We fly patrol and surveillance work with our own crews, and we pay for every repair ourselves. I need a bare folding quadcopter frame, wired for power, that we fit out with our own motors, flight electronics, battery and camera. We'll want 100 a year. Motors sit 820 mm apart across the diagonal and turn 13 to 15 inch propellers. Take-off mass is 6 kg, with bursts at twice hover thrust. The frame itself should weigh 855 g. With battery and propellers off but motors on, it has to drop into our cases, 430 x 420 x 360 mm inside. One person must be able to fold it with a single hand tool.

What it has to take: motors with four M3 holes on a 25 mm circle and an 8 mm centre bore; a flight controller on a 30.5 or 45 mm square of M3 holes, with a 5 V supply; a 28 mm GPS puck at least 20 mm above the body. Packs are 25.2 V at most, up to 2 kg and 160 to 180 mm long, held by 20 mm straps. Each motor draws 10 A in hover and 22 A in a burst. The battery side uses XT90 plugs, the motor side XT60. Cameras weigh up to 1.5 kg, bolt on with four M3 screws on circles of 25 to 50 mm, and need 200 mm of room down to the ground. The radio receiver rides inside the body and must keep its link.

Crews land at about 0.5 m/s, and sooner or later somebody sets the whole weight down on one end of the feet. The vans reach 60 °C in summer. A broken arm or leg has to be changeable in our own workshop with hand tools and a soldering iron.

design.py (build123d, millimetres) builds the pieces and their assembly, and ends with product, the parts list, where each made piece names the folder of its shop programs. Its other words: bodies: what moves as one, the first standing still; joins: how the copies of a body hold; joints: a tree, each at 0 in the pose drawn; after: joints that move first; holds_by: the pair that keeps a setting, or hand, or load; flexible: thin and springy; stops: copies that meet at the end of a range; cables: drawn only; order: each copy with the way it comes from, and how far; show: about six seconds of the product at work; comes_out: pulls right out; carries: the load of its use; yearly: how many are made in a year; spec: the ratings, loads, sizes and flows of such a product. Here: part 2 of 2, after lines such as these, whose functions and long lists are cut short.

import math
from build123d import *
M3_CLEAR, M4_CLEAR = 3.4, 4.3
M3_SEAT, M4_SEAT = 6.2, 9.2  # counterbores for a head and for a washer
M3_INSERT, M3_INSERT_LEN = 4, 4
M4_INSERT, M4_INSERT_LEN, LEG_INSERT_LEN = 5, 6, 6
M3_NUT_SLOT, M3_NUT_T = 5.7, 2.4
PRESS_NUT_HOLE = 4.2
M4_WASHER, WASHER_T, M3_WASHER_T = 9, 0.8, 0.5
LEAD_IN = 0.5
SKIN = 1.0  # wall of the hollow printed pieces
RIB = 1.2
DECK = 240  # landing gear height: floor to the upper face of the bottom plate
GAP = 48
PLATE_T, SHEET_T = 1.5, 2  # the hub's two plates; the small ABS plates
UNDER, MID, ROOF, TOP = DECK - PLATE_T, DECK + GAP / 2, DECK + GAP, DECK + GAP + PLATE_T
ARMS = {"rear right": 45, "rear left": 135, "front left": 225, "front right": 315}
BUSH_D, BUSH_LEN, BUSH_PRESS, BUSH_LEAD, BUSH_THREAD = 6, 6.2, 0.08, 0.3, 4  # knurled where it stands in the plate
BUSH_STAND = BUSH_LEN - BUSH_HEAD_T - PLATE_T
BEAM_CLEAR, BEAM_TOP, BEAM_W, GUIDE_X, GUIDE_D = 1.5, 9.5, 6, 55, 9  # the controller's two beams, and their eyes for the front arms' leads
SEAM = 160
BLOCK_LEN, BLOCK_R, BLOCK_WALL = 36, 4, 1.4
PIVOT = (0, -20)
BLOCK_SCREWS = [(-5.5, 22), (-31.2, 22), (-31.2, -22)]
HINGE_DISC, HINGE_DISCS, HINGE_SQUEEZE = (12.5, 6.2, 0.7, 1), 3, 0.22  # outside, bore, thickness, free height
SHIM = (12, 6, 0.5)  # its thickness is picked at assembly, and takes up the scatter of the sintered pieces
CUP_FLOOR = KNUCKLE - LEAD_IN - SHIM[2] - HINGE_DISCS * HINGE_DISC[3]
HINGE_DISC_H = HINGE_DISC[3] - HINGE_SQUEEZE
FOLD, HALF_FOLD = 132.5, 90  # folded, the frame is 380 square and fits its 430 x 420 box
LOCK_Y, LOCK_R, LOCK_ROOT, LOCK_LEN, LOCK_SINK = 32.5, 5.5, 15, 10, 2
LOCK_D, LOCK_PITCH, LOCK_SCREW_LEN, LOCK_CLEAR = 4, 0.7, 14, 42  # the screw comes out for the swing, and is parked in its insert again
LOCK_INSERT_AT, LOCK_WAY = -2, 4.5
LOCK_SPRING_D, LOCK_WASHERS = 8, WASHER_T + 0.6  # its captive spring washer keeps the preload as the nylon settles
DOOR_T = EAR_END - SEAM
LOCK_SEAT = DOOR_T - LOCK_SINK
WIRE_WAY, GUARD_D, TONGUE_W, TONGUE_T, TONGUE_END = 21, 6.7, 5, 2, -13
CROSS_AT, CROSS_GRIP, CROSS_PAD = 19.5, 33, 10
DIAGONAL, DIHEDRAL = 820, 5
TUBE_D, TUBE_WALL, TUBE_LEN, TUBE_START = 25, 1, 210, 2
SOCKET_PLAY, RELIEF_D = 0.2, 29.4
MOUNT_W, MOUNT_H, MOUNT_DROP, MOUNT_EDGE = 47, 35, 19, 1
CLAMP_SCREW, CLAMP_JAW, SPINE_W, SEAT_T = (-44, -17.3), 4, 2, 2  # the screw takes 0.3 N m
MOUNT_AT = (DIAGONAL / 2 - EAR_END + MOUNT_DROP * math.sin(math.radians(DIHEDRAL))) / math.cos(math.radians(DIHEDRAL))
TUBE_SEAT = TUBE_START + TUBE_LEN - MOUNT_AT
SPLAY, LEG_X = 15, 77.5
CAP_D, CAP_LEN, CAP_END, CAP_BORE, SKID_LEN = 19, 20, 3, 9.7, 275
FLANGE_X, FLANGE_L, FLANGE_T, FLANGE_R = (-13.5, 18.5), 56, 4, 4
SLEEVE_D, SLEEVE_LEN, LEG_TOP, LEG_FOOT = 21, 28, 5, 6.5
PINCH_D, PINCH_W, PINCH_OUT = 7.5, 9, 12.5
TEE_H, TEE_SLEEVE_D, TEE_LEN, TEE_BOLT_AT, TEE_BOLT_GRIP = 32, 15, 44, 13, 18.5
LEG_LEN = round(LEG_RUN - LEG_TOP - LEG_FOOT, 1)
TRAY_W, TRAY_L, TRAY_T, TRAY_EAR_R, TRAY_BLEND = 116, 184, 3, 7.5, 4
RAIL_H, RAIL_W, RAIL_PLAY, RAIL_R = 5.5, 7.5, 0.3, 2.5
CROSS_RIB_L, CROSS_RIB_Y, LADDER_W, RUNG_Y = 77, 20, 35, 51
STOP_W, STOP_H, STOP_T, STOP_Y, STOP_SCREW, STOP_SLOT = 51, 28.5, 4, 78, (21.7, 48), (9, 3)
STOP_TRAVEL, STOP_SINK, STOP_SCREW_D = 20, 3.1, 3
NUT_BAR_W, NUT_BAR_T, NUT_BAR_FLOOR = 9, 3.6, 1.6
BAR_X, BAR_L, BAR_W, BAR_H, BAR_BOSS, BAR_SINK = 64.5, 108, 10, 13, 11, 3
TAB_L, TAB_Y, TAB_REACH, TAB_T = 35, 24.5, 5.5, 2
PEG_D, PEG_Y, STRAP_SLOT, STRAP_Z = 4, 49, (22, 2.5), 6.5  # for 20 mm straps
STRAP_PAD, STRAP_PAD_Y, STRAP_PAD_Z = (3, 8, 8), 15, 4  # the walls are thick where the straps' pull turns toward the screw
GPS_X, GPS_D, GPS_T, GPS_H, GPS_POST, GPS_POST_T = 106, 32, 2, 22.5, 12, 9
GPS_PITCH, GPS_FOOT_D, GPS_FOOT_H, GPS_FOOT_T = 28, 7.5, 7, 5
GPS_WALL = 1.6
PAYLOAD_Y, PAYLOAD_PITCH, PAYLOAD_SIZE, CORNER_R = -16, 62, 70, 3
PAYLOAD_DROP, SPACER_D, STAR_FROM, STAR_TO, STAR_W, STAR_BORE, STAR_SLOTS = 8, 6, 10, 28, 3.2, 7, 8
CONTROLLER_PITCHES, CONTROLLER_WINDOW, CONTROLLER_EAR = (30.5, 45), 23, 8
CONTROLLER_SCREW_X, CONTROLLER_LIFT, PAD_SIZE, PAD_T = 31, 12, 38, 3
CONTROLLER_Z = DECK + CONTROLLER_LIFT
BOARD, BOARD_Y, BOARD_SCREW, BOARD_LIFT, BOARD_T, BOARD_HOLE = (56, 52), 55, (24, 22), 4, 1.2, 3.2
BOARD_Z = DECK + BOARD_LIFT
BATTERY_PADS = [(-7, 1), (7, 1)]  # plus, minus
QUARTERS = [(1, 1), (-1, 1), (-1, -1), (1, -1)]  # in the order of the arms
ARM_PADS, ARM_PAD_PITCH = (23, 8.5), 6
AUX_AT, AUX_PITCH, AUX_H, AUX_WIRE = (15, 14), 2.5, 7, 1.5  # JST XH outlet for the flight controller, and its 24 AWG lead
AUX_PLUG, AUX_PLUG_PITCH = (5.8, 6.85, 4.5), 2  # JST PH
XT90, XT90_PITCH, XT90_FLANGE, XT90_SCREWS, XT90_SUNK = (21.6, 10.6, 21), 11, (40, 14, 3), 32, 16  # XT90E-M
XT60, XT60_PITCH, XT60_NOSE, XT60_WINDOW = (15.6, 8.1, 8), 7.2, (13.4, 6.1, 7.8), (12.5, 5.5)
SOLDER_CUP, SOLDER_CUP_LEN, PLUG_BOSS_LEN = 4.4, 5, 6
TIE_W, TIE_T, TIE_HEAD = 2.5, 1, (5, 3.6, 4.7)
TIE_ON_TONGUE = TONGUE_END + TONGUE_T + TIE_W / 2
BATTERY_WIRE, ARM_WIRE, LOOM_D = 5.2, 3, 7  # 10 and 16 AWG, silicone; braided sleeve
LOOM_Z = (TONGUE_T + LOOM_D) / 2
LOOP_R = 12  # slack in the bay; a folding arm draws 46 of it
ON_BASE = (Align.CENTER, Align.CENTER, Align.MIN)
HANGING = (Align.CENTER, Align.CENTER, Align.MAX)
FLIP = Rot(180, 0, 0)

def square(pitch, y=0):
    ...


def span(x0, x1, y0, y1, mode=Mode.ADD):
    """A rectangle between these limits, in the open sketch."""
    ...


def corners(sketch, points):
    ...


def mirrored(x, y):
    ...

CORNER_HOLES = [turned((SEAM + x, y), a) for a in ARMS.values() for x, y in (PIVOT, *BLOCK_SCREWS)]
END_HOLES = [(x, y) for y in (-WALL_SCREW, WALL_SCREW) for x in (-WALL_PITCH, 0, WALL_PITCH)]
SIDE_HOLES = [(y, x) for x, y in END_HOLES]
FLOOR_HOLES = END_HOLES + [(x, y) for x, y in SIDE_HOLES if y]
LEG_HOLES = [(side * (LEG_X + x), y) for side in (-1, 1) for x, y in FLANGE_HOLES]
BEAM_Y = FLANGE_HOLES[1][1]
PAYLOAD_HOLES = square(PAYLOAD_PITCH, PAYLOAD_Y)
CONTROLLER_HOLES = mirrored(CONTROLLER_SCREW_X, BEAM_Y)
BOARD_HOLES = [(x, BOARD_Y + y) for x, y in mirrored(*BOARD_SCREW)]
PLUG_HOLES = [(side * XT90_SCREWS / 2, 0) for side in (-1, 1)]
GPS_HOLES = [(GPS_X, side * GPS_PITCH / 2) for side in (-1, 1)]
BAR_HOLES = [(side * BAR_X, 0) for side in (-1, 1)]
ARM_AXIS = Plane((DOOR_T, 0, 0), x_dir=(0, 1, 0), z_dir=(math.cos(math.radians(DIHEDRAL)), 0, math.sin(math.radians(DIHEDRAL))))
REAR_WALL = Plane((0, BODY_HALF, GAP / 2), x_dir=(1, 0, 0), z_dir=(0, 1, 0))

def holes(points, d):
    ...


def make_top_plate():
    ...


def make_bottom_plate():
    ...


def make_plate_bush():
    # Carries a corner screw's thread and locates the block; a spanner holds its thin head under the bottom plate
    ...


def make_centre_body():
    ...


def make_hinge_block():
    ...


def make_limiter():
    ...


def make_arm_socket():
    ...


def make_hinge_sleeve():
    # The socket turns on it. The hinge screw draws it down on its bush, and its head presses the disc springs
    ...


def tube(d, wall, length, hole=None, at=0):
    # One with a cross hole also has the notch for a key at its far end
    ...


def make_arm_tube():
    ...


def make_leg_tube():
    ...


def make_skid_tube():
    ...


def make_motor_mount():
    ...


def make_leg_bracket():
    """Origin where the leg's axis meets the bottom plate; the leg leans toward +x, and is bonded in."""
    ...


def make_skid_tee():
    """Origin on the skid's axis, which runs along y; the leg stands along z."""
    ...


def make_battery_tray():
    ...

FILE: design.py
def make_battery_stop():
    """Origin on the tray, midway between its screws; the upright stands toward +y."""
    face, slot = STOP_Y - STOP_SCREW[1], RAIL_H - STOP_SLOT[1] / 2
    screws = [(side * STOP_SCREW[0], 0) for side in (-1, 1)]
    with BuildPart() as stop:
        with BuildSketch() as feet:
            span(LADDER_W / 2 + RAIL_PLAY, STOP_W / 2, -RAIL_W / 2 - 1, face)
            fillet(feet.vertices().group_by(Axis.Y)[0], 3)
            mirror(about=Plane.YZ)
        extrude(amount=RAIL_H)
        with BuildSketch():  # rails and upright are hollow from below
            span(LADDER_W / 2 + RAIL_PLAY + RIB, STOP_W / 2 - RIB, M3_SEAT / 2 + RIB, face - RAIL_W)
            mirror(about=Plane.YZ)
        extrude(amount=RAIL_H - RIB, mode=Mode.SUBTRACT)
        with BuildSketch(Plane.XZ.offset(-face)):
            span(-STOP_W / 2, STOP_W / 2, 0, STOP_H)
            with Locations((0, slot)):
                RectangleRounded(*STOP_SLOT, 1, mode=Mode.SUBTRACT)
        extrude(amount=-STOP_T)
        with BuildSketch(Plane.XZ.offset(-face - SKIN)):
            span(RIB - STOP_W / 2, STOP_W / 2 - RIB, 0, STOP_H - RIB)
            span(-STOP_SLOT[0] / 2 - RIB, STOP_SLOT[0] / 2 + RIB, 0, RAIL_H + RIB, Mode.SUBTRACT)
            span(LADDER_W / 2, STOP_W / 2, 0, RAIL_H + RIB, Mode.SUBTRACT)
            span(-LADDER_W / 2, -STOP_W / 2, 0, RAIL_H + RIB, Mode.SUBTRACT)
        extrude(amount=2 * SKIN - STOP_T, mode=Mode.SUBTRACT)
        with Locations(*[(x, y, RAIL_H) for x, y in screws]):
            CounterBoreHole(M3_CLEAR / 2, M3_SEAT / 2 - 0.2, STOP_SINK)
    return stop.part


def make_nut_bar():
    # Lies under the tray and keeps a stop's two nuts from turning
    with BuildPart() as bar:
        with BuildSketch():
            with Locations((-STOP_SCREW[0], 0), (STOP_SCREW[0], 0)):
                Circle(NUT_BAR_W / 2)
        extrude(amount=-NUT_BAR_T)
        Box(2 * STOP_SCREW[0], NUT_BAR_W / 2, NUT_BAR_FLOOR, align=HANGING)
        with Locations((-STOP_SCREW[0], 0), (STOP_SCREW[0], 0)):
            Hole(M3_CLEAR / 2)
        with BuildSketch(Plane.XY.offset(-NUT_BAR_FLOOR)):
            with Locations((-STOP_SCREW[0], 0), (STOP_SCREW[0], 0)):
                RegularPolygon(M3_NUT_SLOT / 2, 6, major_radius=False)
        extrude(amount=-NUT_BAR_T, mode=Mode.SUBTRACT)
    return bar.part


def make_side_bar():
    """Holds the tray down by two tabs, which point to -x, and anchors the straps."""
    with BuildPart() as bar:
        with BuildSketch():
            SlotOverall(BAR_L, BAR_W, rotation=90)
            Circle(BAR_BOSS / 2)
        extrude(amount=BAR_H)
        chamfer(bar.edges().group_by(Axis.Z)[-1], LEAD_IN)
        with BuildSketch(Plane.XY.offset(TRAY_T)) as tabs:
            with Locations((-BAR_W / 2 + LEAD_IN, -TAB_Y), (-BAR_W / 2 + LEAD_IN, TAB_Y)):
                Rectangle(TAB_REACH + LEAD_IN, TAB_L, align=(Align.MAX, Align.CENTER))
            fillet(tabs.vertices().group_by(Axis.X)[0], 2)
        extrude(amount=TAB_T)
        with BuildSketch():  # hollow from below
            for side in (-1, 1):
                span(-BAR_W / 2 + SKIN, BAR_W / 2 - SKIN, side * (M3_SEAT / 2 + SKIN), side * (PEG_Y - PEG_D / 2))
        extrude(amount=BAR_H - RIB, mode=Mode.SUBTRACT)
        with BuildSketch(Plane.XY.offset(2 * RIB)):
            SlotOverall(BAR_L - 2 * SKIN, BAR_W - 2 * SKIN, rotation=90)
            Rectangle(BAR_W, 2 * TAB_Y, mode=Mode.SUBTRACT)
        extrude(amount=BAR_H - 3 * RIB, mode=Mode.SUBTRACT)
        with Locations(*[(x, y, STRAP_PAD_Z) for x, y in mirrored((BAR_W - STRAP_PAD[0]) / 2, STRAP_PAD_Y)]):
            Box(*STRAP_PAD, align=ON_BASE)
        with Locations((0, -PEG_Y), (0, PEG_Y)):
            Cone(PEG_D / 2 - 0.2, PEG_D / 2, PLATE_T, align=HANGING)
        with BuildSketch(Plane.YZ):
            with Locations((-TAB_Y, STRAP_Z), (TAB_Y, STRAP_Z)):
                SlotOverall(*STRAP_SLOT)
        extrude(amount=BAR_W, both=True, mode=Mode.SUBTRACT)
        with Locations((0, 0, BAR_H)):
            CounterBoreHole(M3_CLEAR / 2, M3_SEAT / 2, BAR_SINK)
    return bar.part


def make_gps_mount():
    feet = [(0, y) for x, y in GPS_HOLES]
    with BuildPart() as mount:
        with BuildSketch():
            SlotCenterToCenter(GPS_PITCH, GPS_FOOT_D - LEAD_IN, rotation=90)
        extrude(amount=GPS_FOOT_T)
        with Locations(*feet):
            Cylinder(GPS_FOOT_D / 2, GPS_FOOT_H, align=ON_BASE)
        with BuildSketch(Plane.XZ) as post:
            span(-GPS_POST / 2, GPS_POST / 2, 0, GPS_H - GPS_T)
            fillet(post.vertices().group_by(Axis.Y)[0], GPS_POST / 2 - 2)
        extrude(amount=GPS_POST_T / 2, both=True)
        with Locations((0, 0, GPS_H)):
            Cylinder(GPS_D / 2, GPS_T, align=HANGING)
        with Locations(*feet):
            Cylinder(M3_INSERT / 2, GPS_FOOT_H - 1.5, align=ON_BASE, mode=Mode.SUBTRACT)
        with Locations((0, 0, GPS_FOOT_T + RIB)):  # hollow post, emptied through the foot
            Box(GPS_POST - 2 * GPS_WALL, GPS_POST_T - 2 * GPS_WALL, GPS_H - GPS_T - GPS_FOOT_T - RIB, align=ON_BASE, mode=Mode.SUBTRACT)
            Cylinder(M3_INSERT / 2, GPS_H, align=HANGING, mode=Mode.SUBTRACT)
    return mount.part


def make_payload_plate():
    with BuildPart() as plate:
        with BuildSketch():
            RectangleRounded(PAYLOAD_SIZE, PAYLOAD_SIZE, CORNER_R)
            with PolarLocations((STAR_FROM + STAR_TO) / 2, STAR_SLOTS):
                SlotCenterToCenter(STAR_TO - STAR_FROM, STAR_W, mode=Mode.SUBTRACT)
            holes([(0, 0)], STAR_BORE)
            holes(square(PAYLOAD_PITCH), M3_CLEAR)
        extrude(amount=SHEET_T)
    return plate.part


def make_controller_plate():
    # Lies on the centre body's two beams, away from the floor that the payload bends
    with BuildPart() as plate:
        with BuildSketch() as plan:
            Rectangle(PAD_SIZE, 2 * BEAM_Y)
            with Locations((0, -BEAM_Y), (0, BEAM_Y)):
                SlotCenterToCenter(2 * CONTROLLER_SCREW_X, CONTROLLER_EAR)
            fillet(corners(plan, mirrored(PAD_SIZE / 2, BEAM_Y - CONTROLLER_EAR / 2)), CORNER_R)
            RectangleRounded(CONTROLLER_WINDOW, CONTROLLER_WINDOW, CORNER_R, mode=Mode.SUBTRACT)
            holes(CONTROLLER_HOLES + [p for pitch in CONTROLLER_PITCHES for p in square(pitch)], M3_CLEAR)
        extrude(amount=SHEET_T)
    return plate.part


def make_controller_pad():
    with BuildPart() as pad:
        with BuildSketch():
            RectangleRounded(PAD_SIZE, PAD_SIZE, CORNER_R)
            holes(square(CONTROLLER_PITCHES[0]), M3_CLEAR)
        extrude(amount=PAD_T)
    return pad.part


def make_distribution_board():
    with BuildPart() as board:
        with BuildSketch():
            RectangleRounded(*BOARD, CORNER_R)
            holes(mirrored(*BOARD_SCREW), BOARD_HOLE)
        extrude(amount=BOARD_T)
    return board.part


# Bought parts
HEADS = {3: (5.5, 3, 2.5), 4: (7, 4, 3)}  # ISO 4762: diameter, height, key
NUTS = {3: (5.5, 2.4), 4: (7, 3.2)}  # across flats, height


def socket_screw(d, length, button=False):
    head, height, flats = (1.9 * d, 0.55 * d, {3: 2, 4: 2.5}[d]) if button else HEADS[d]
    with BuildPart() as screw:
        with BuildSketch(Plane.XZ):
            crown = [(head / 2, 0.15 * height), (0.42 * head, 0.55 * height), (0.22 * head, height)] if button else [(head / 2, 0.9 * height), (0.45 * head, height)]
            Polygon((0, -length), (0.39 * d, -length), (d / 2, 0.12 * d - length), (d / 2, 0), (head / 2, 0), *crown, (0, height), align=None)
        revolve(axis=Axis.Z)
        with BuildSketch(Plane.XY.offset(height)):
            RegularPolygon(flats / 2, 6, major_radius=False)
        extrude(amount=-0.55 * height, mode=Mode.SUBTRACT)
    return screw.part


def make_hinge_spring():
    """As fitted, lower than its free height; its outer edge stands on z = 0."""
    outside, bore, t = HINGE_DISC[:3]
    with BuildPart() as disc:
        with BuildSketch(Plane.XZ):
            Polygon((outside / 2, 0), (outside / 2, t), (bore / 2, HINGE_DISC_H), (bore / 2, HINGE_DISC_H - t), align=None)
        revolve(axis=Axis.Z)
    return disc.part


def make_lock_screw():
    """Origin under its two captive washers; the conical one is drawn flat."""
    with BuildPart() as screw:
        Cylinder(M4_WASHER / 2, WASHER_T, align=ON_BASE)
        Cylinder(LOCK_SPRING_D / 2, LOCK_WASHERS, align=ON_BASE)
        with Locations((0, 0, LOCK_WASHERS)):
            add(socket_screw(LOCK_D, LOCK_SCREW_LEN, button=True))
    return screw.part


def nut(d, height=None, lock=False):
    flats, usual = NUTS[d]
    with BuildPart() as piece:
        with BuildSketch():
            RegularPolygon(flats / 2, 6, major_radius=False)
        extrude(amount=height or usual)
        if lock:
            Cylinder(flats / 2 - 0.2, d + 1, align=ON_BASE)
        Hole(d / 2)
    return piece.part


def make_insert(d, length):
    with BuildPart() as insert:
        Cylinder((d + 1) / 2, length, align=HANGING)
        Hole(d / 2)
    return insert.part


def make_press_nut():
    with BuildPart() as piece:
        Cylinder(5.56 / 2, 1.5, align=ON_BASE)
        Cylinder((PRESS_NUT_HOLE + BUSH_PRESS) / 2, 1.5, align=HANGING)  # its knurl, 4.7 over the teeth, cuts itself in
        Hole(1.5)
    return piece.part


def make_skid_cap():
    with BuildPart() as cap:
        with Locations((0, 0, -CAP_END)):
            Cylinder(CAP_D / 2, CAP_LEN, align=ON_BASE)
        fillet(cap.edges().filter_by(GeomType.CIRCLE), 1.5)
        Cylinder(CAP_BORE / 2, CAP_LEN, align=ON_BASE, mode=Mode.SUBTRACT)
        with BuildSketch():  # cored out between its gripping ribs
            Circle(CAP_D / 2 - 2)
            with PolarLocations(CAP_D / 2, 6):
                Rectangle(CAP_D - CAP_BORE + 1, 1.5, mode=Mode.SUBTRACT)
        extrude(amount=CAP_LEN - CAP_END - 2, mode=Mode.SUBTRACT)
    return cap.part


def make_cable_tie():
    # Binds an arm's loom to the socket's tongue, in the open while the arm is folded, so that no pull reaches the plug
    with BuildPart() as tie:
        with BuildSketch():
            Rectangle(TONGUE_W, TONGUE_T)
            with Locations((0, LOOM_Z)):
                Circle(LOOM_D / 2)
            bundle = make_hull()
            offset(amount=TIE_T)
            add(bundle, mode=Mode.SUBTRACT)
        extrude(amount=TIE_W / 2, both=True)
        with Locations((0, LOOM_Z + (LOOM_D + TIE_T + TIE_HEAD[1]) / 2)):
            Box(*TIE_HEAD)
    return tie.part


def plug_outline(w, h):
    """The XT section: one end is bevelled, so that it mates one way only."""
    with BuildSketch() as outline:
        Rectangle(w, h)
        chamfer(outline.vertices().group_by(Axis.X)[-1], h / 4)
    return outline.sketch


def make_battery_plug():
    """The flanged male half; origin in the middle of the flange's back."""
    w, h, length = XT90
    with BuildPart() as plug:
        with BuildSketch():
            SlotOverall(*XT90_FLANGE[:2])
            holes(PLUG_HOLES, BOARD_HOLE)
        extrude(amount=XT90_FLANGE[2])
        extrude(Plane.XY.offset(-XT90_SUNK) * plug_outline(w, h), amount=length)
        extrude(Plane.XY.offset(length - XT90_SUNK) * plug_outline(w - 2, h - 2), amount=-length / 2, mode=Mode.SUBTRACT)
        with Locations(*[(side * XT90_PITCH / 2, 0, -XT90_SUNK - SOLDER_CUP_LEN) for side in (-1, 1)]):
            Cylinder(SOLDER_CUP / 2, SOLDER_CUP_LEN + length - 1, align=ON_BASE)
    return plug.part


def make_arm_plug():
    """The female half; origin in the middle of its back."""
    with BuildPart() as plug:
        extrude(plug_outline(*XT60[:2]), amount=XT60[2])
        extrude(plug_outline(*XT60_NOSE[:2]), amount=XT60[2] + XT60_NOSE[2])
        with Locations((-XT60_PITCH / 2, 0), (XT60_PITCH / 2, 0)):
            Cylinder(SOLDER_CUP / 2, SOLDER_CUP_LEN, align=HANGING)
        with Locations(*[(side * XT60_PITCH / 2, 0, XT60[2]) for side in (-1, 1)]):
            Cylinder(1.75, XT60_NOSE[2], align=ON_BASE, mode=Mode.SUBTRACT)
    return plug.part


def make_controller_plug():
    # Origin under its back; it lies on the controller plate until the buyer plugs it in
    w, length, h = AUX_PLUG
    with BuildPart() as plug:
        Box(w, length, h, align=(Align.CENTER, Align.MIN, Align.MIN))
        with Locations(*[(side * AUX_PLUG_PITCH / 2, length, h / 2) for side in (-1, 1)]):
            Box(0.8, length, 0.8, mode=Mode.SUBTRACT)
        with Locations((0, length, h)):
            Box(w / 2, length, 2, mode=Mode.SUBTRACT)
    return plug.part


# Where things stand
UNITS = [Rot(0, 0, a) * Pos(SEAM, 0, MID) for a in ARMS.values()]
TUBES = [unit * ARM_AXIS.location for unit in UNITS]
MOUNTS = [unit * Pos(DOOR_T, 0, 0) * Rot(0, -DIHEDRAL, 0) * Pos(MOUNT_AT, 0, MOUNT_DROP) for unit in UNITS]
CLAMPS = [mount * Pos(*CLAMP_SCREW, -MOUNT_DROP) for mount in MOUNTS]
ARM_PLUGS = [mount * Pos(TUBE_SEAT + SEAT_T, 0, -MOUNT_DROP) * Rot(0, 90, 0) * Rot(0, 0, -90) for mount in MOUNTS]
HINGES = [unit * Pos(*PIVOT) for unit in UNITS]
LOCKS = [unit * Pos(0, LOCK_Y) * Rot(0, 90, 0) for unit in UNITS]
SPRING_STACK = [Pos(0, 0, CUP_FLOOR + SHIM[2] + (k + k % 2) * HINGE_DISC_H) * Rot(180 * (k % 2), 0, 0) for k in range(HINGE_DISCS)]
BRACKETS = [Rot(0, 0, a) * Pos(LEG_X, 0, UNDER) for a in (0, 180)]
TEES = [Pos(side * LEG_X, 0, UNDER) * Rot(0, -side * SPLAY, 0) * Pos(0, 0, -LEG_TOP - LEG_LEN - LEG_FOOT) for side in (1, -1)]
TEE_PINCHES = [tee * Pos(0, -PINCH_OUT, TEE_H - PINCH_D / 2) * Rot(0, -side * 90, 0) for tee, side in zip(TEES, (1, -1))]
TEE_BOLTS = [tee * Pos(0, 0, TEE_BOLT_AT) * Rot(0, -side * 90, 0) for tee, side in zip(TEES, (1, -1))]
STOPS = [Rot(0, 0, a) * Pos(0, STOP_SCREW[1], TOP) for a in (0, 180)]
STOP_SCREWS = [stop * Pos(side * STOP_SCREW[0], 0, 0) for stop in STOPS for side in (-1, 1)]
BATTERY_PLUG = Pos(0, 0, DECK) * REAR_WALL.location
CONTROLLER_PLUG = Pos(AUX_AT[0], BEAM_Y + CONTROLLER_EAR / 2, CONTROLLER_Z + SHEET_T) * Rot(0, 0, 180)
PAYLOAD_Z = UNDER - PAYLOAD_DROP - SHEET_T

if __name__ == "__main__":
    block, socket, arm_tube, mount, arm_plug = make_hinge_block(), make_arm_socket(), make_arm_tube(), make_motor_mount(), make_arm_plug()
    bracket, leg, tee, skid, cap = make_leg_bracket(), make_leg_tube(), make_skid_tee(), make_skid_tube(), make_skid_cap()
    stop, nut_bar, side_bar, bush, press_nut = make_battery_stop(), make_nut_bar(), make_side_bar(), make_plate_bush(), make_press_nut()
    m3x6, m3x12, m3x14, m3x25 = (socket_screw(3, length) for length in (6, 12, 14, 25))
    button6, button8, button10, button12, button14 = (socket_screw(3, length, button=True) for length in (6, 8, 10, 12, 14))
    m4x40, m4x55, m3_nut, m4_nut, plain_nut = socket_screw(4, 40), socket_screw(4, 55), nut(3, lock=True), nut(4, lock=True), nut(3)
    limiter, hinge_sleeve, hinge_spring, lock_screw, cable_tie = make_limiter(), make_hinge_sleeve(), make_hinge_spring(), make_lock_screw(), make_cable_tie()
    m3_insert, m4_insert, leg_insert = make_insert(3, M3_INSERT_LEN), make_insert(4, M4_INSERT_LEN), make_insert(3, LEG_INSERT_LEN)

    washer, m3_washer, shim = tube(M4_WASHER, 2.35, WASHER_T), tube(7, 1.9, M3_WASHER_T), tube(SHIM[0], (SHIM[0] - SHIM[1]) / 2, SHIM[2])
    long_spacer, short_spacer = (tube(SPACER_D, 1.4, length) for length in (PAYLOAD_DROP, BOARD_LIFT))
    assembly = Compound(children=[
        Pos(0, 0, UNDER) * make_bottom_plate(),  # Bottom plate-1
        Pos(0, 0, ROOF) * make_top_plate(),  # Top plate-1
        Pos(0, 0, DECK) * make_centre_body(),  # Centre body-1
        *[unit * Pos(x, y, BUSH_STAND - BUSH_LEN - GAP / 2) * bush for unit in UNITS for x, y in (PIVOT, *BLOCK_SCREWS)],  # Plate bush
        *[Pos(x, y, TOP) * m4x55 for x, y in CORNER_HOLES],  # Corner screw
        *[Pos(x, y, DECK) * FLIP * m3_insert for x, y in FLOOR_HOLES],  # Floor insert
        *[Pos(x, y, UNDER) * FLIP * button6 for x, y in FLOOR_HOLES],  # Floor screw
        *[Pos(x, y, ROOF) * m3_insert for x, y in SIDE_HOLES + END_HOLES],  # Roof insert
        *[Pos(x, y, TOP) * m3x6 for x, y in SIDE_HOLES],  # Roof screw
        *[Pos(x, y, TOP) * button6 for x, y in END_HOLES],  # End screw
        *[unit * block for unit in UNITS],  # Hinge block
        *[unit * Pos(x, y, BUSH_STAND - GAP / 2) * limiter for unit in UNITS for x, y in BLOCK_SCREWS],  # Limiter
        *[at * Pos(0, 0, LOCK_INSERT_AT - M4_INSERT_LEN) * FLIP * m4_insert for at in LOCKS],  # Lock insert
        *[at * Pos(0, 0, BUSH_STAND - GAP / 2) * hinge_sleeve for at in HINGES],  # Hinge sleeve
        *[at * Pos(0, 0, CUP_FLOOR) * shim for at in HINGES],  # Hinge shim
        *[at * place * hinge_spring for at in HINGES for place in SPRING_STACK],  # Hinge spring
        *[unit * socket for unit in UNITS],  # Arm socket
        *[at * Pos(0, 0, LOCK_SEAT) * lock_screw for at in LOCKS],  # Lock screw
        *[at * Pos(0, 0, TUBE_START) * arm_tube for at in TUBES],  # Arm tube
        *[at * Pos(-CROSS_GRIP / 2, 0, CROSS_AT) * Rot(0, -90, 0) * washer for at in TUBES],  # Cross washer
        *[at * Pos(-CROSS_GRIP / 2 - WASHER_T, 0, CROSS_AT) * Rot(0, -90, 0) * m4x40 for at in TUBES],  # Cross bolt
        *[at * Pos(CROSS_GRIP / 2, 0, CROSS_AT) * Rot(0, 90, 0) * m4_nut for at in TUBES],  # Cross nut
        *[at * Pos(0, 0, TIE_ON_TONGUE) * cable_tie for at in TUBES],  # Cable tie
        *[at * mount for at in MOUNTS],  # Motor mount
        *[at * Pos(0, 0, -CLAMP_JAW) * FLIP * m3x14 for at in CLAMPS],  # Mount screw
        *[at * Pos(0, 0, CLAMP_JAW) * m3_nut for at in CLAMPS],  # Mount nut
        *[at * arm_plug for at in ARM_PLUGS],  # Arm plug
        *[Pos(x, y, DECK) * FLIP * leg_insert for x, y in LEG_HOLES],  # Leg insert
        *[at * bracket for at in BRACKETS],  # Leg bracket
        *[Pos(x, y, UNDER - FLANGE_T) * FLIP * m3_washer for x, y in LEG_HOLES],  # Leg washer
        *[Pos(x, y, UNDER - FLANGE_T - M3_WASHER_T) * FLIP * button12 for x, y in LEG_HOLES],  # Leg screw
        *[at * Pos(0, 0, LEG_FOOT) * Rot(0, 0, a) * leg for at, a in zip(TEES, (180, 0))],  # Leg tube
        *[at * tee for at in TEES],  # Skid tee
        *[at * Pos(0, SKID_LEN / 2, 0) * Rot(90, 0, 0) * skid for at in TEES],  # Skid tube
        *[at * Pos(0, end * SKID_LEN / 2, 0) * Rot(end * 90, 0, 0) * cap for at in TEES for end in (-1, 1)],  # Skid cap
        *[at * Pos(0, 0, PINCH_W / 2) * m3x14 for at in TEE_PINCHES],  # Pinch screw
        *[at * Pos(0, 0, -PINCH_W / 2) * FLIP * m3_nut for at in TEE_PINCHES],  # Pinch nut
        *[at * Pos(0, 0, TEE_BOLT_GRIP / 2) * m3x25 for at in TEE_BOLTS],  # Tee bolt
        *[at * Pos(0, 0, -TEE_BOLT_GRIP / 2) * FLIP * m3_nut for at in TEE_BOLTS],  # Tee nut
        Pos(0, 0, TOP) * make_battery_tray(),  # Battery tray-1
        *[at * Pos(0, 0, TRAY_T) * stop for at in STOPS],  # Battery stop
        *[at * nut_bar for at in STOPS],  # Nut bar
        *[at * Pos(0, 0, TRAY_T + RAIL_H - STOP_SINK) * m3x12 for at in STOP_SCREWS],  # Stop screw
        *[at * Pos(0, 0, -NUT_BAR_FLOOR) * FLIP * m3_nut for at in STOP_SCREWS],  # Stop nut
        *[Pos(x, y, TOP) * Rot(0, 0, 180 * (x < 0)) * side_bar for x, y in BAR_HOLES],  # Side bar
        *[Pos(x, y, TOP + BAR_H - BAR_SINK) * m3x14 for x, y in BAR_HOLES],  # Bar screw
        *[Pos(x, y, ROOF) * FLIP * press_nut for x, y in BAR_HOLES],  # Press nut
        Pos(GPS_X, 0, TOP) * make_gps_mount(),  # GPS mount-1
        *[Pos(x, y, TOP) * FLIP * m3_insert for x, y in GPS_HOLES],  # GPS insert
        *[Pos(x, y, ROOF) * FLIP * button6 for x, y in GPS_HOLES],  # GPS screw
        Pos(0, PAYLOAD_Y, PAYLOAD_Z) * make_payload_plate(),  # Payload plate-1
        *[Pos(x, y, PAYLOAD_Z) * FLIP * button14 for x, y in PAYLOAD_HOLES],  # Payload screw
        *[Pos(x, y, UNDER - PAYLOAD_DROP) * long_spacer for x, y in PAYLOAD_HOLES],  # Payload spacer
        *[Pos(x, y, DECK) * press_nut for x, y in PAYLOAD_HOLES],  # Payload nut
        Pos(0, BOARD_Y, BOARD_Z) * make_distribution_board(),  # Distribution board-1
        *[Pos(x, y, UNDER) * FLIP * button10 for x, y in BOARD_HOLES],  # Board screw
        *[Pos(x, y, DECK) * short_spacer for x, y in BOARD_HOLES],  # Board spacer
        *[Pos(x, y, BOARD_Z + BOARD_T) * plain_nut for x, y in BOARD_HOLES],  # Board nut
        *[Pos(x, y, CONTROLLER_Z) * m3_insert for x, y in CONTROLLER_HOLES],  # Controller insert
        Pos(0, 0, CONTROLLER_Z) * make_controller_plate(),  # Controller plate-1
        *[Pos(x, y, CONTROLLER_Z + SHEET_T) * m3x6 for x, y in CONTROLLER_HOLES],  # Controller screw
        Pos(0, 0, CONTROLLER_Z + SHEET_T) * make_controller_pad(),  # Controller pad-1
        CONTROLLER_PLUG * make_controller_plug(),  # Controller plug-1
        BATTERY_PLUG * make_battery_plug(),  # Battery plug-1
        *[BATTERY_PLUG * Pos(x, y) * m3_insert for x, y in PLUG_HOLES],  # Plug insert
        *[BATTERY_PLUG * Pos(x, y, XT90_FLANGE[2]) * button8 for x, y in PLUG_HOLES],  # Plug screw
    ])

UP, DOWN, FRONT, REAR = (0, 0, 1), (0, 0, -1), (0, -1, 0), (0, 1, 0)


def spot(at, x=0, y=0, z=0):
    return [round(v, 3) for v in (at * Pos(x, y, z)).position]


def way(at, x=0, y=0, z=0):
    return [round(v, 6) for v in (at * Pos(x, y, z)).position - at.position]


def copies(name, count, first=1):
    return [f"{name}-{n}" for n in range(first, first + count)]


def put(names, direction=None, travel=30):
    return {"put": [names] if isinstance(names, str) else names, **({"from": direction, "travel": travel} if direction else {})}


def group(name, steps, direction, travel):
    return [{"group": name, "steps": steps}, put("@" + name, direction, travel)]


def arm_steps(k):
    n, along, out, side = k + 1, way(UNITS[k], x=1), way(TUBES[k], z=1), way(UNITS[k], y=1)
    across = [-v for v in side]
    fixed = [put(f"Hinge block-{n}"), put(f"Lock insert-{n}", [-v for v in along]), put(copies("Limiter", len(BLOCK_SCREWS), len(BLOCK_SCREWS) * k + 1), UP, GAP)]
    tip = [put(f"Motor mount-{n}"), put(f"Mount nut-{n}", out, 25), put(f"Arm plug-{n}", out, 20), put(f"Mount screw-{n}", way(MOUNTS[k], z=-1), 30)]
    arm = [put(f"Arm socket-{n}"), put(f"Arm tube-{n}", out, 35), put(f"Cross washer-{n}", across), put(f"Cross bolt-{n}", across, 45), put(f"Cross nut-{n}", side),
           *group(f"mount {n}", tip, out, 50), {"put": [f"Cable tie-{n}"], "in_place": "tied"}, put(f"Hinge shim-{n}", UP), *[put(spring, UP) for spring in hinge_springs(n)]]
    return [*group(f"block {n}", fixed, UP, 60), *group(f"arm {n}", arm, along, 30), put(f"Hinge sleeve-{n}", UP, GAP), put(f"Lock screw-{n}", along, 20)]


def hinge_springs(n):
    return copies("Hinge spring", HINGE_DISCS, HINGE_DISCS * (n - 1) + 1)


def gear_steps(k):
    n, along = k + 1, way(TEES[k], z=1)

    def bolted(screw, its_nut, at):
        return [put(screw, way(at, z=1), 30), put(its_nut, way(at, z=-1), 15)]

    steps = [put(f"Skid tee-{n}"), put(f"Skid tube-{n}", REAR, SKID_LEN), put(f"Skid cap-{2 * n - 1}", FRONT), put(f"Skid cap-{2 * n}", REAR), put(f"Leg tube-{n}", along, 35),
             *bolted(f"Tee bolt-{n}", f"Tee nut-{n}", TEE_BOLTS[k]), *bolted(f"Pinch screw-{n}", f"Pinch nut-{n}", TEE_PINCHES[k]), put(f"Leg bracket-{n}", along, 35)]
    return group(f"gear {n}", steps, DOWN, 30)


def hinge_way(k, aside):
    """Through the block to the tie on the socket's tongue."""
    along, out = way(UNITS[k], x=1), way(TUBES[k], z=1)
    return [["frame", spot(UNITS[k], -BLOCK_LEN - 8, aside, LOOM_Z), along], [f"{list(ARMS)[k]} arm", spot(TUBES[k], aside, LOOM_Z, TIE_ON_TONGUE), out]]


def arm_lead(k, pole):
    """From its pad on the board through a slack loop in the bay, the block and the hinge, over the bolt's guard, to the plug in the mount."""
    (i, j), sign, arm, out = QUARTERS[k], 1 - 2 * pole, f"{list(ARMS)[k]} arm", way(TUBES[k], z=1)
    x, y, aside, low = ARM_PADS[0], BOARD_Y + j * ARM_PADS[1], sign * (ARM_WIRE + SOCKET_PLAY) / 2, DECK + BEAM_TOP + GUIDE_D / 2
    bay_way = [(x + LOOP_R, y, BOARD_Z + BOARD_T + LOOP_R, 1, 0)]  # places, each with its heading
    if j > 0:
        bay_way += [(x + 2.5 * LOOP_R, y - 1.5 * LOOP_R, MID, 0, -1), (x + 3.5 * LOOP_R, y - 2.5 * LOOP_R, MID, 1, 0), (x + 4.5 * LOOP_R, y - 1.5 * LOOP_R, MID, 0, 1)]
    else:
        bay_way += [(GUIDE_X, BEAM_Y, low, 0, -1), (GUIDE_X, -BEAM_Y, low, 0, -1), (GUIDE_X - 2 * LOOP_R, -BEAM_Y - 2 * LOOP_R, MID, -1, 0),
                   (GUIDE_X - 3 * LOOP_R, -BEAM_Y - 3 * LOOP_R, MID, 0, -1), (GUIDE_X - 2 * LOOP_R, -BEAM_Y - 4 * LOOP_R, MID, 1, 0)]
    return {"d": ARM_WIRE, "finish": ("red rubber", "black rubber")[pole], "through": [
        ["frame", [i * x, y + i * sign * ARM_PAD_PITCH / 2, BOARD_Z + BOARD_T], UP],
        *[["frame", [i * px - aside * dy, py + aside * i * dx, pz], [i * dx, dy, 0]] for px, py, pz, dx, dy in bay_way],
        *hinge_way(k, aside),
        [arm, spot(TUBES[k], aside, (GUARD_D + ARM_WIRE) / 2 + LEAD_IN, CROSS_AT), out],
        [arm, spot(ARM_PLUGS[k], -sign * XT60_PITCH / 2, 0, -SOLDER_CUP_LEN), out]]}


def loom(k):
    """A braided sleeve stiffens an arm's pair across the hinge, so that it slides back into the block."""
    return {"d": LOOM_D, "finish": "black fabric", "through": [*hinge_way(k, 0), [f"{list(ARMS)[k]} arm", spot(TUBES[k], 0, LOOM_Z, CROSS_AT / 2), way(TUBES[k], z=1)]]}


def battery_lead(pole):
    x, y = BATTERY_PADS[pole]
    return {"d": BATTERY_WIRE, "finish": ("red rubber", "black rubber")[pole], "through": [
        ["frame", [x, BOARD_Y + y, BOARD_Z + BOARD_T], UP], ["frame", spot(BATTERY_PLUG, math.copysign(XT90_PITCH / 2, x), 0, -XT90_SUNK - SOLDER_CUP_LEN), REAR]]}


def controller_lead(pole):
    x, y, z, bend = AUX_AT[0] + (pole - 0.5) * AUX_PITCH, BOARD_Y + AUX_AT[1], BOARD_Z + BOARD_T + AUX_H, 4 * AUX_WIRE
    return {"d": AUX_WIRE, "finish": ("red rubber", "black rubber")[pole], "through": [
        ["frame", [x, y, z], UP], ["frame", [x, y - bend, z + bend], FRONT], ["frame", spot(CONTROLLER_PLUG, (0.5 - pole) * AUX_PLUG_PITCH, 0, AUX_PLUG[2] / 2), FRONT]]}


def made(folder, material, finish="#232528 plastic"):
    return {"folder": folder, "material": material, "finish": finish}


def bought(name, finish="stainless steel"):
    return {"bought": name, "finish": finish}


def spacer(length, grams):
    return {"bought": f"round spacer M3 x {length}, bore 3.2, outside 6, nylon", "material": "pa6", "finish": "natural white nylon", "grams": grams}


def bore_thread(d, pitch, start, end):
    return [{"male": False, "d": d, "pitch": pitch, "from": start, "to": end}]


CARBON = "phenolic laminate"
SWINGING = ("Arm socket", "Hinge shim", "Arm tube", "Cross washer", "Cross bolt", "Cross nut", "Cable tie", "Motor mount", "Mount screw", "Mount nut", "Arm plug")
UNLOCKED = round(360 * LOCK_CLEAR / LOCK_PITCH)
AHEAD = [list(ARMS)[k - 1] for k in range(len(ARMS))]
BODY_INSERTS = {DOWN: copies("Floor insert", len(FLOOR_HOLES)) + copies("Leg insert", len(LEG_HOLES)), REAR: copies("Plug insert", len(PLUG_HOLES)),
                UP: copies("Roof insert", len(SIDE_HOLES + END_HOLES)) + copies("Controller insert", len(CONTROLLER_HOLES))}
STOP_NAMES = ("rear stop", "front stop")
TAKE_OFF_KG = 6

product = {
    "name": "Folding X quadcopter frame, 820 mm",
    "yearly": 100,
    "pieces": {
        "Bottom plate": made("bottom_plate", CARBON),
        "Top plate": made("top_plate", CARBON),
        "Centre body": made("centre_body", "PA12"),
        "Plate bush": {**made("plate_bush", "aluminium 6061-T6", "black anodised aluminium"), "threads": bore_thread(BUSH_THREAD, LOCK_PITCH, [0, 0, 0], [0, 0, BUSH_LEN])},
        "Hinge block": made("hinge_block", "PA12"),
        "Limiter": made("limiter", "aluminium 6061-T6", "aluminium"),
        "Hinge sleeve": made("hinge_sleeve", "aluminium 6061-T6", "black anodised aluminium"),
        "Arm socket": made("arm_socket", "PA12"),
        "Arm tube": made("arm_tube", CARBON, "#111113 plastic"),
        "Motor mount": made("motor_mount", "PA12"),
        "Leg bracket": made("leg_bracket", "PA12"),
        "Leg tube": made("leg_tube", CARBON, "#111113 plastic"),
        "Skid tee": made("skid_tee", "PA12"),
        "Skid tube": made("skid_tube", CARBON, "#111113 plastic"),
        "Battery tray": made("battery_tray", "PA12"),
        "Battery stop": made("battery_stop", "ABS"),
        "Nut bar": made("nut_bar", "ABS"),
        "Side bar": made("side_bar", "PA12"),
        "GPS mount": made("gps_mount", "PA12"),
        "Payload plate": made("payload_plate", "ABS"),
        "Controller plate": made("controller_plate", "ABS"),
        "Controller pad": made("controller_pad", "foam", "dark grey foam"),
        "Distribution board": made("distribution_board", "FR4", "black"),
        "Corner screw": bought("ISO4762 M4x55", "blackened steel"),
        "Lock screw": {"bought": f"combination screw DIN 6900, button head M4 x {LOCK_SCREW_LEN}, with captive conical spring washer and plain washer", "material": "steel", "finish": "blackened steel",
                       "grams": 2.1, "threads": [{"male": True, "d": LOCK_D, "pitch": LOCK_PITCH, "from": [0, 0, 0], "to": [0, 0, LOCK_WASHERS - LOCK_SCREW_LEN]}]},
        "Hinge spring": {"bought": "disc spring DIN 2093 A, 12.5 x 6.2 x 0.7, 660 N", "material": "spring steel 51CrV4", "finish": "phosphated, dark grey", "grams": 0.51, "flexible": True},
        "Hinge shim": {"bought": "shim ring 6 x 12 x 0.5, steel, DIN 988", "material": "steel", "finish": "steel", "grams": 0.33},
        "Cross bolt": bought("ISO4762 M4x40"),
        "Cross washer": bought("ISO7089 M4"),
        "Cross nut": bought("ISO10511 M4"),
        "Leg screw": bought("ISO7380 M3x12"),
        "Leg washer": bought("ISO7089 M3"),
        "Mount screw": bought("ISO4762 M3x14", "blackened steel"),
        "Bar screw": bought("ISO4762 M3x14"),
        "Pinch screw": bought("ISO4762 M3x14"),
        "Stop screw": bought("ISO4762 M3x12"),
        **{name: {"bought": "broaching nut M3 for laminate, knurled shank, hole 4.2", "material": "steel", "finish": "stainless steel", "grams": 0.28,
                  "threads": bore_thread(3, 0.5, [0, 0, 1.5], [0, 0, -1.5])} for name in ("Press nut", "Payload nut")},
        "Tee bolt": bought("ISO4762 M3x25"),
        "Payload screw": bought("ISO7380 M3x14"),
        "Board screw": bought("ISO7380 M3x10"),
        "Board nut": {"bought": "hexagon nut M3, nylon", "material": "pa66", "finish": "black plastic", "grams": 0.05, "threads": bore_thread(3, 0.5, [0, 0, 0], [0, 0, M3_NUT_T])},
        "Plug screw": bought("ISO7380 M3x8", "blackened steel"),
        "Roof screw": bought("ISO4762 M3x6"),
        "End screw": bought("ISO7380 M3x6", "blackened steel"),
        "Controller screw": {"bought": "socket screw M3 x 6, nylon", "material": "pa6", "finish": "black plastic", "grams": 0.12,
                             "threads": [{"male": True, "d": 3, "pitch": 0.5, "from": [0, 0, 0], "to": [0, 0, -6]}]},
        "Cable tie": {"bought": "cable tie 2.5 x 100, nylon, 80 N, tail cut off", "material": "pa66", "finish": "black plastic", "grams": 0.18, "flexible": True},
        **{name: bought("ISO7380 M3x6") for name in ("Floor screw", "GPS screw")},
        **{name: bought("ISO10511 M3") for name in ("Mount nut", "Pinch nut", "Tee nut", "Stop nut")},
        **{name: bought(f"INSERT M3x{M3_INSERT_LEN}", "brass") for name in ("Floor insert", "Roof insert", "GPS insert", "Controller insert", "Plug insert")},
        "Leg insert": bought(f"INSERT M3x{LEG_INSERT_LEN}", "brass"),
        "Lock insert": bought(f"INSERT M4x{M4_INSERT_LEN}", "brass"),
        "Payload spacer": spacer(PAYLOAD_DROP, 0.185),
        "Board spacer": spacer(BOARD_LIFT, 0.092),
        "Skid cap": {"bought": "push-on skid cap for 10 mm tube, 19 x 20", "material": "TPE", "finish": "black rubber", "grams": 3.5},
        "Battery plug": {"bought": "XT90E-M flanged male plug, two poles, 45 A lasting, 90 A peak", "material": "pa6", "finish": "yellow plastic", "grams": 9.5},
        "Arm plug": {"bought": "XT60 female plug, two poles, 30 A lasting, 60 A peak", "material": "pa6", "finish": "black plastic", "grams": 3.3},
        "Controller plug": {"bought": "JST PH plug, two poles, 2 A", "material": "pa66", "finish": "natural white nylon", "grams": 0.15},
    },
    "bodies": {
        "frame": ["Bottom plate-1"],
        **{f"{name} arm": [*(f"{piece}-{n}" for piece in SWINGING), *hinge_springs(n)] for n, name in enumerate(ARMS, 1)},
        **{f"{name} lock": [f"Lock screw-{n}"] for n, name in enumerate(ARMS, 1)},
        **{name: [f"Battery stop-{n}", f"Nut bar-{n}", *copies("Stop screw", 2, 2 * n - 1), *copies("Stop nut", 2, 2 * n - 1)] for n, name in enumerate(STOP_NAMES, 1)},
    },
    "joins": [
        *[[piece, "Bottom plate-1", "press"] for piece in copies("Plate bush", len(CORNER_HOLES)) + copies("Payload nut", len(PAYLOAD_HOLES))],
        *[[insert, "Centre body-1", "press"] for inserts in BODY_INSERTS.values() for insert in inserts],
        *[[limiter, f"Hinge block-{k // len(BLOCK_SCREWS) + 1}", "press"] for k, limiter in enumerate(copies("Limiter", len(ARMS) * len(BLOCK_SCREWS)))],
        *[[f"{a}-{n}", f"{b}-{n}", how] for n in (1, 2, 3, 4) for a, b, how in (
            ("Lock insert", "Hinge block", "press"), ("Arm socket", "Arm tube", "glue"), ("Cable tie", "Arm socket", "tie"), ("Motor mount", "Arm tube", "clamp"), ("Arm plug", "Motor mount", "snap"))],
        *[[f"{a}-{n}", f"{b}-{n}", how] for n in (1, 2) for a, b, how in (("Leg bracket", "Leg tube", "glue"), ("Skid tee", "Leg tube", "clamp"), ("Skid tee", "Skid tube", "glue"))],
        *[[f"{a}-{n}", f"{b}-1", "press"] for n in (1, 2) for a, b in (("GPS insert", "GPS mount"), ("Press nut", "Top plate"))],
        *[[f"Skid cap-{n}", f"Skid tube-{(n + 1) // 2}", "press"] for n in (1, 2, 3, 4)],
        ["Controller pad-1", "Controller plate-1", "glue"],
        ["Controller plug-1", "Controller plate-1", "rests"],
    ],
    "joints": [
        # An arm folds right home once the arm ahead of it is half folded
        *[{"name": f"{name} fold", "type": "hinge", "on": "frame", "moves": f"{name} arm", "at": spot(unit, *PIVOT), "axis": DOWN, "range": [0, FOLD],
           "after": {f"{name} lock": UNLOCKED, f"{ahead} fold": HALF_FOLD}, "holds_by": [f"Arm socket-{n}", f"Hinge block-{n}"]}
          for n, (name, ahead, unit) in enumerate(zip(ARMS, AHEAD, UNITS), 1)],
        *[{"name": f"{name} lock", "type": "screw", "on": "frame", "moves": f"{name} lock", "at": spot(unit, 0, LOCK_Y), "axis": way(unit, x=1), "pitch": LOCK_PITCH,
           "range": [0, UNLOCKED], "comes_out": True} for name, unit in zip(ARMS, UNITS)],
        *[{"name": name, "type": "slide", "on": "frame", "moves": name, "at": spot(at), "axis": way(at, y=1), "range": [0, STOP_TRAVEL], "holds_by": [f"Battery stop-{n}", "Battery tray-1"]}
          for n, (name, at) in enumerate(zip(STOP_NAMES, STOPS), 1)],
    ],
    "stops": [
        *[{"joint": f"{name} fold", "at": 0, "between": [f"Arm socket-{n}", f"Hinge block-{n}"]} for n, name in enumerate(ARMS, 1)],
        *[{"joint": f"{name} fold", "at": FOLD, "between": [f"Motor mount-{n}", "Top plate-1"]} for n, name in enumerate(ARMS, 1)],
        *[{"joint": name, "at": end, "between": [f"Stop screw-{2 * n}", "Battery tray-1"]} for n, name in enumerate(STOP_NAMES, 1) for end in (0, STOP_TRAVEL)],
    ],
    # Battery rail: the buyer's pack, 25.2 V at most, from the XT90 plug through 10 AWG to J1 of the board. J2 to J5 feed the XT60
    # sockets through 16 AWG, for the buyer's speed controllers and 380 rpm/V motors. The full 6 kg needs 6 cells: 10 A an arm and 40 A
    # in all in hover, 22 A and 88 A in a burst. On 3 or 4 cells those motors turn slower, draw less and lift less.
    # 5 V rail: a step-down converter behind a 2 A fuse gives 2 A at J6, through 24 AWG to the plug for the buyer's flight controller.
    # The kit has no switch, and no fuse that could stop a motor in flight: the plug cuts the power.
    "cables": [*[lead(pole) for lead in (battery_lead, controller_lead) for pole in (0, 1)], *[arm_lead(k, pole) for k in range(len(ARMS)) for pole in (0, 1)],
               *[loom(k) for k in range(len(ARMS))]],
    "order": [
        put("Bottom plate-1"), put(copies("Plate bush", len(CORNER_HOLES)), DOWN), put(copies("Payload nut", 4), UP),
        *group("body", [put("Centre body-1"), *[put(inserts, side, 60) for side, inserts in BODY_INSERTS.items()]], UP, 60),
        put(copies("Floor screw", len(FLOOR_HOLES)), DOWN),
        put(copies("Board screw", 4), DOWN), put(copies("Board spacer", 4), UP, 60), put("Distribution board-1", UP, 60), put(copies("Board nut", 4), UP, 60),
        put("Battery plug-1", REAR), put(copies("Plug screw", 2), REAR),
        put("Controller plate-1", UP, 60), put(copies("Controller screw", 4), UP, 60), put("Controller pad-1", UP, 60), put("Controller plug-1", UP, 60),
        *[step for k in range(len(ARMS)) for step in arm_steps(k)],
        *group("roof", [put("Top plate-1"), put(copies("Press nut", 2), DOWN), *group("gps", [put("GPS mount-1"), put(copies("GPS insert", 2), DOWN)], UP, 30), put(copies("GPS screw", 2), DOWN)], UP, 30),
        put(copies("Corner screw", len(CORNER_HOLES)), UP, 70), put(copies("End screw", len(END_HOLES)), UP),
        {"put": copies("Roof screw", len(SIDE_HOLES)), "path": [[0, 0, 10], [-5, 0, 0], [0, 0, 20]]},  # one passes under the rim of the GPS pad
        *[step for k in (0, 1) for step in gear_steps(k)], put(copies("Leg washer", len(LEG_HOLES)), DOWN), put(copies("Leg screw", len(LEG_HOLES)), DOWN),
        *group("payload", [put("Payload plate-1"), put(copies("Payload screw", 4), DOWN), put(copies("Payload spacer", 4), UP)], DOWN, 30),
        *group("tray", [put("Battery tray-1"), put(copies("Battery stop", 2), UP), put(copies("Stop screw", 4), UP), put(copies("Nut bar", 2), DOWN), put(copies("Stop nut", 4), DOWN)], UP, 30),
        put(copies("Side bar", 2), UP), put(copies("Bar screw", 2), UP),
    ],
    "show": [
        *[{"move": {f"{name} {joint}": to for name in ARMS}, "seconds": seconds} for joint, to, seconds in (
            ("lock", UNLOCKED, 0.5), ("fold", HALF_FOLD, 1), ("lock", 0, 0.4), ("fold", FOLD, 0.8), ("fold", HALF_FOLD, 0.8), ("lock", UNLOCKED, 0.4), ("fold", 0, 1), ("lock", 0, 0.5))],
        *[{"move": {name: to for name in STOP_NAMES}, "seconds": 0.5} for to in (STOP_TRAVEL, 0)],
    ],
    "carries": [{"on": ["Battery tray-1"], "newtons": 20}, {"on": ["Payload plate-1"], "newtons": 15}],  # a 2 kg pack and 1.5 kg of payload
    "spec": {"grams": 855, "volts": 25.2,
             "loads": [{"on": f"Motor mount-{n}", "newtons": round(2 * TAKE_OFF_KG * 9.81 / len(ARMS), 1), "way": way(at, z=1), "at": spot(at)} for n, at in enumerate(MOUNTS, 1)]},
}
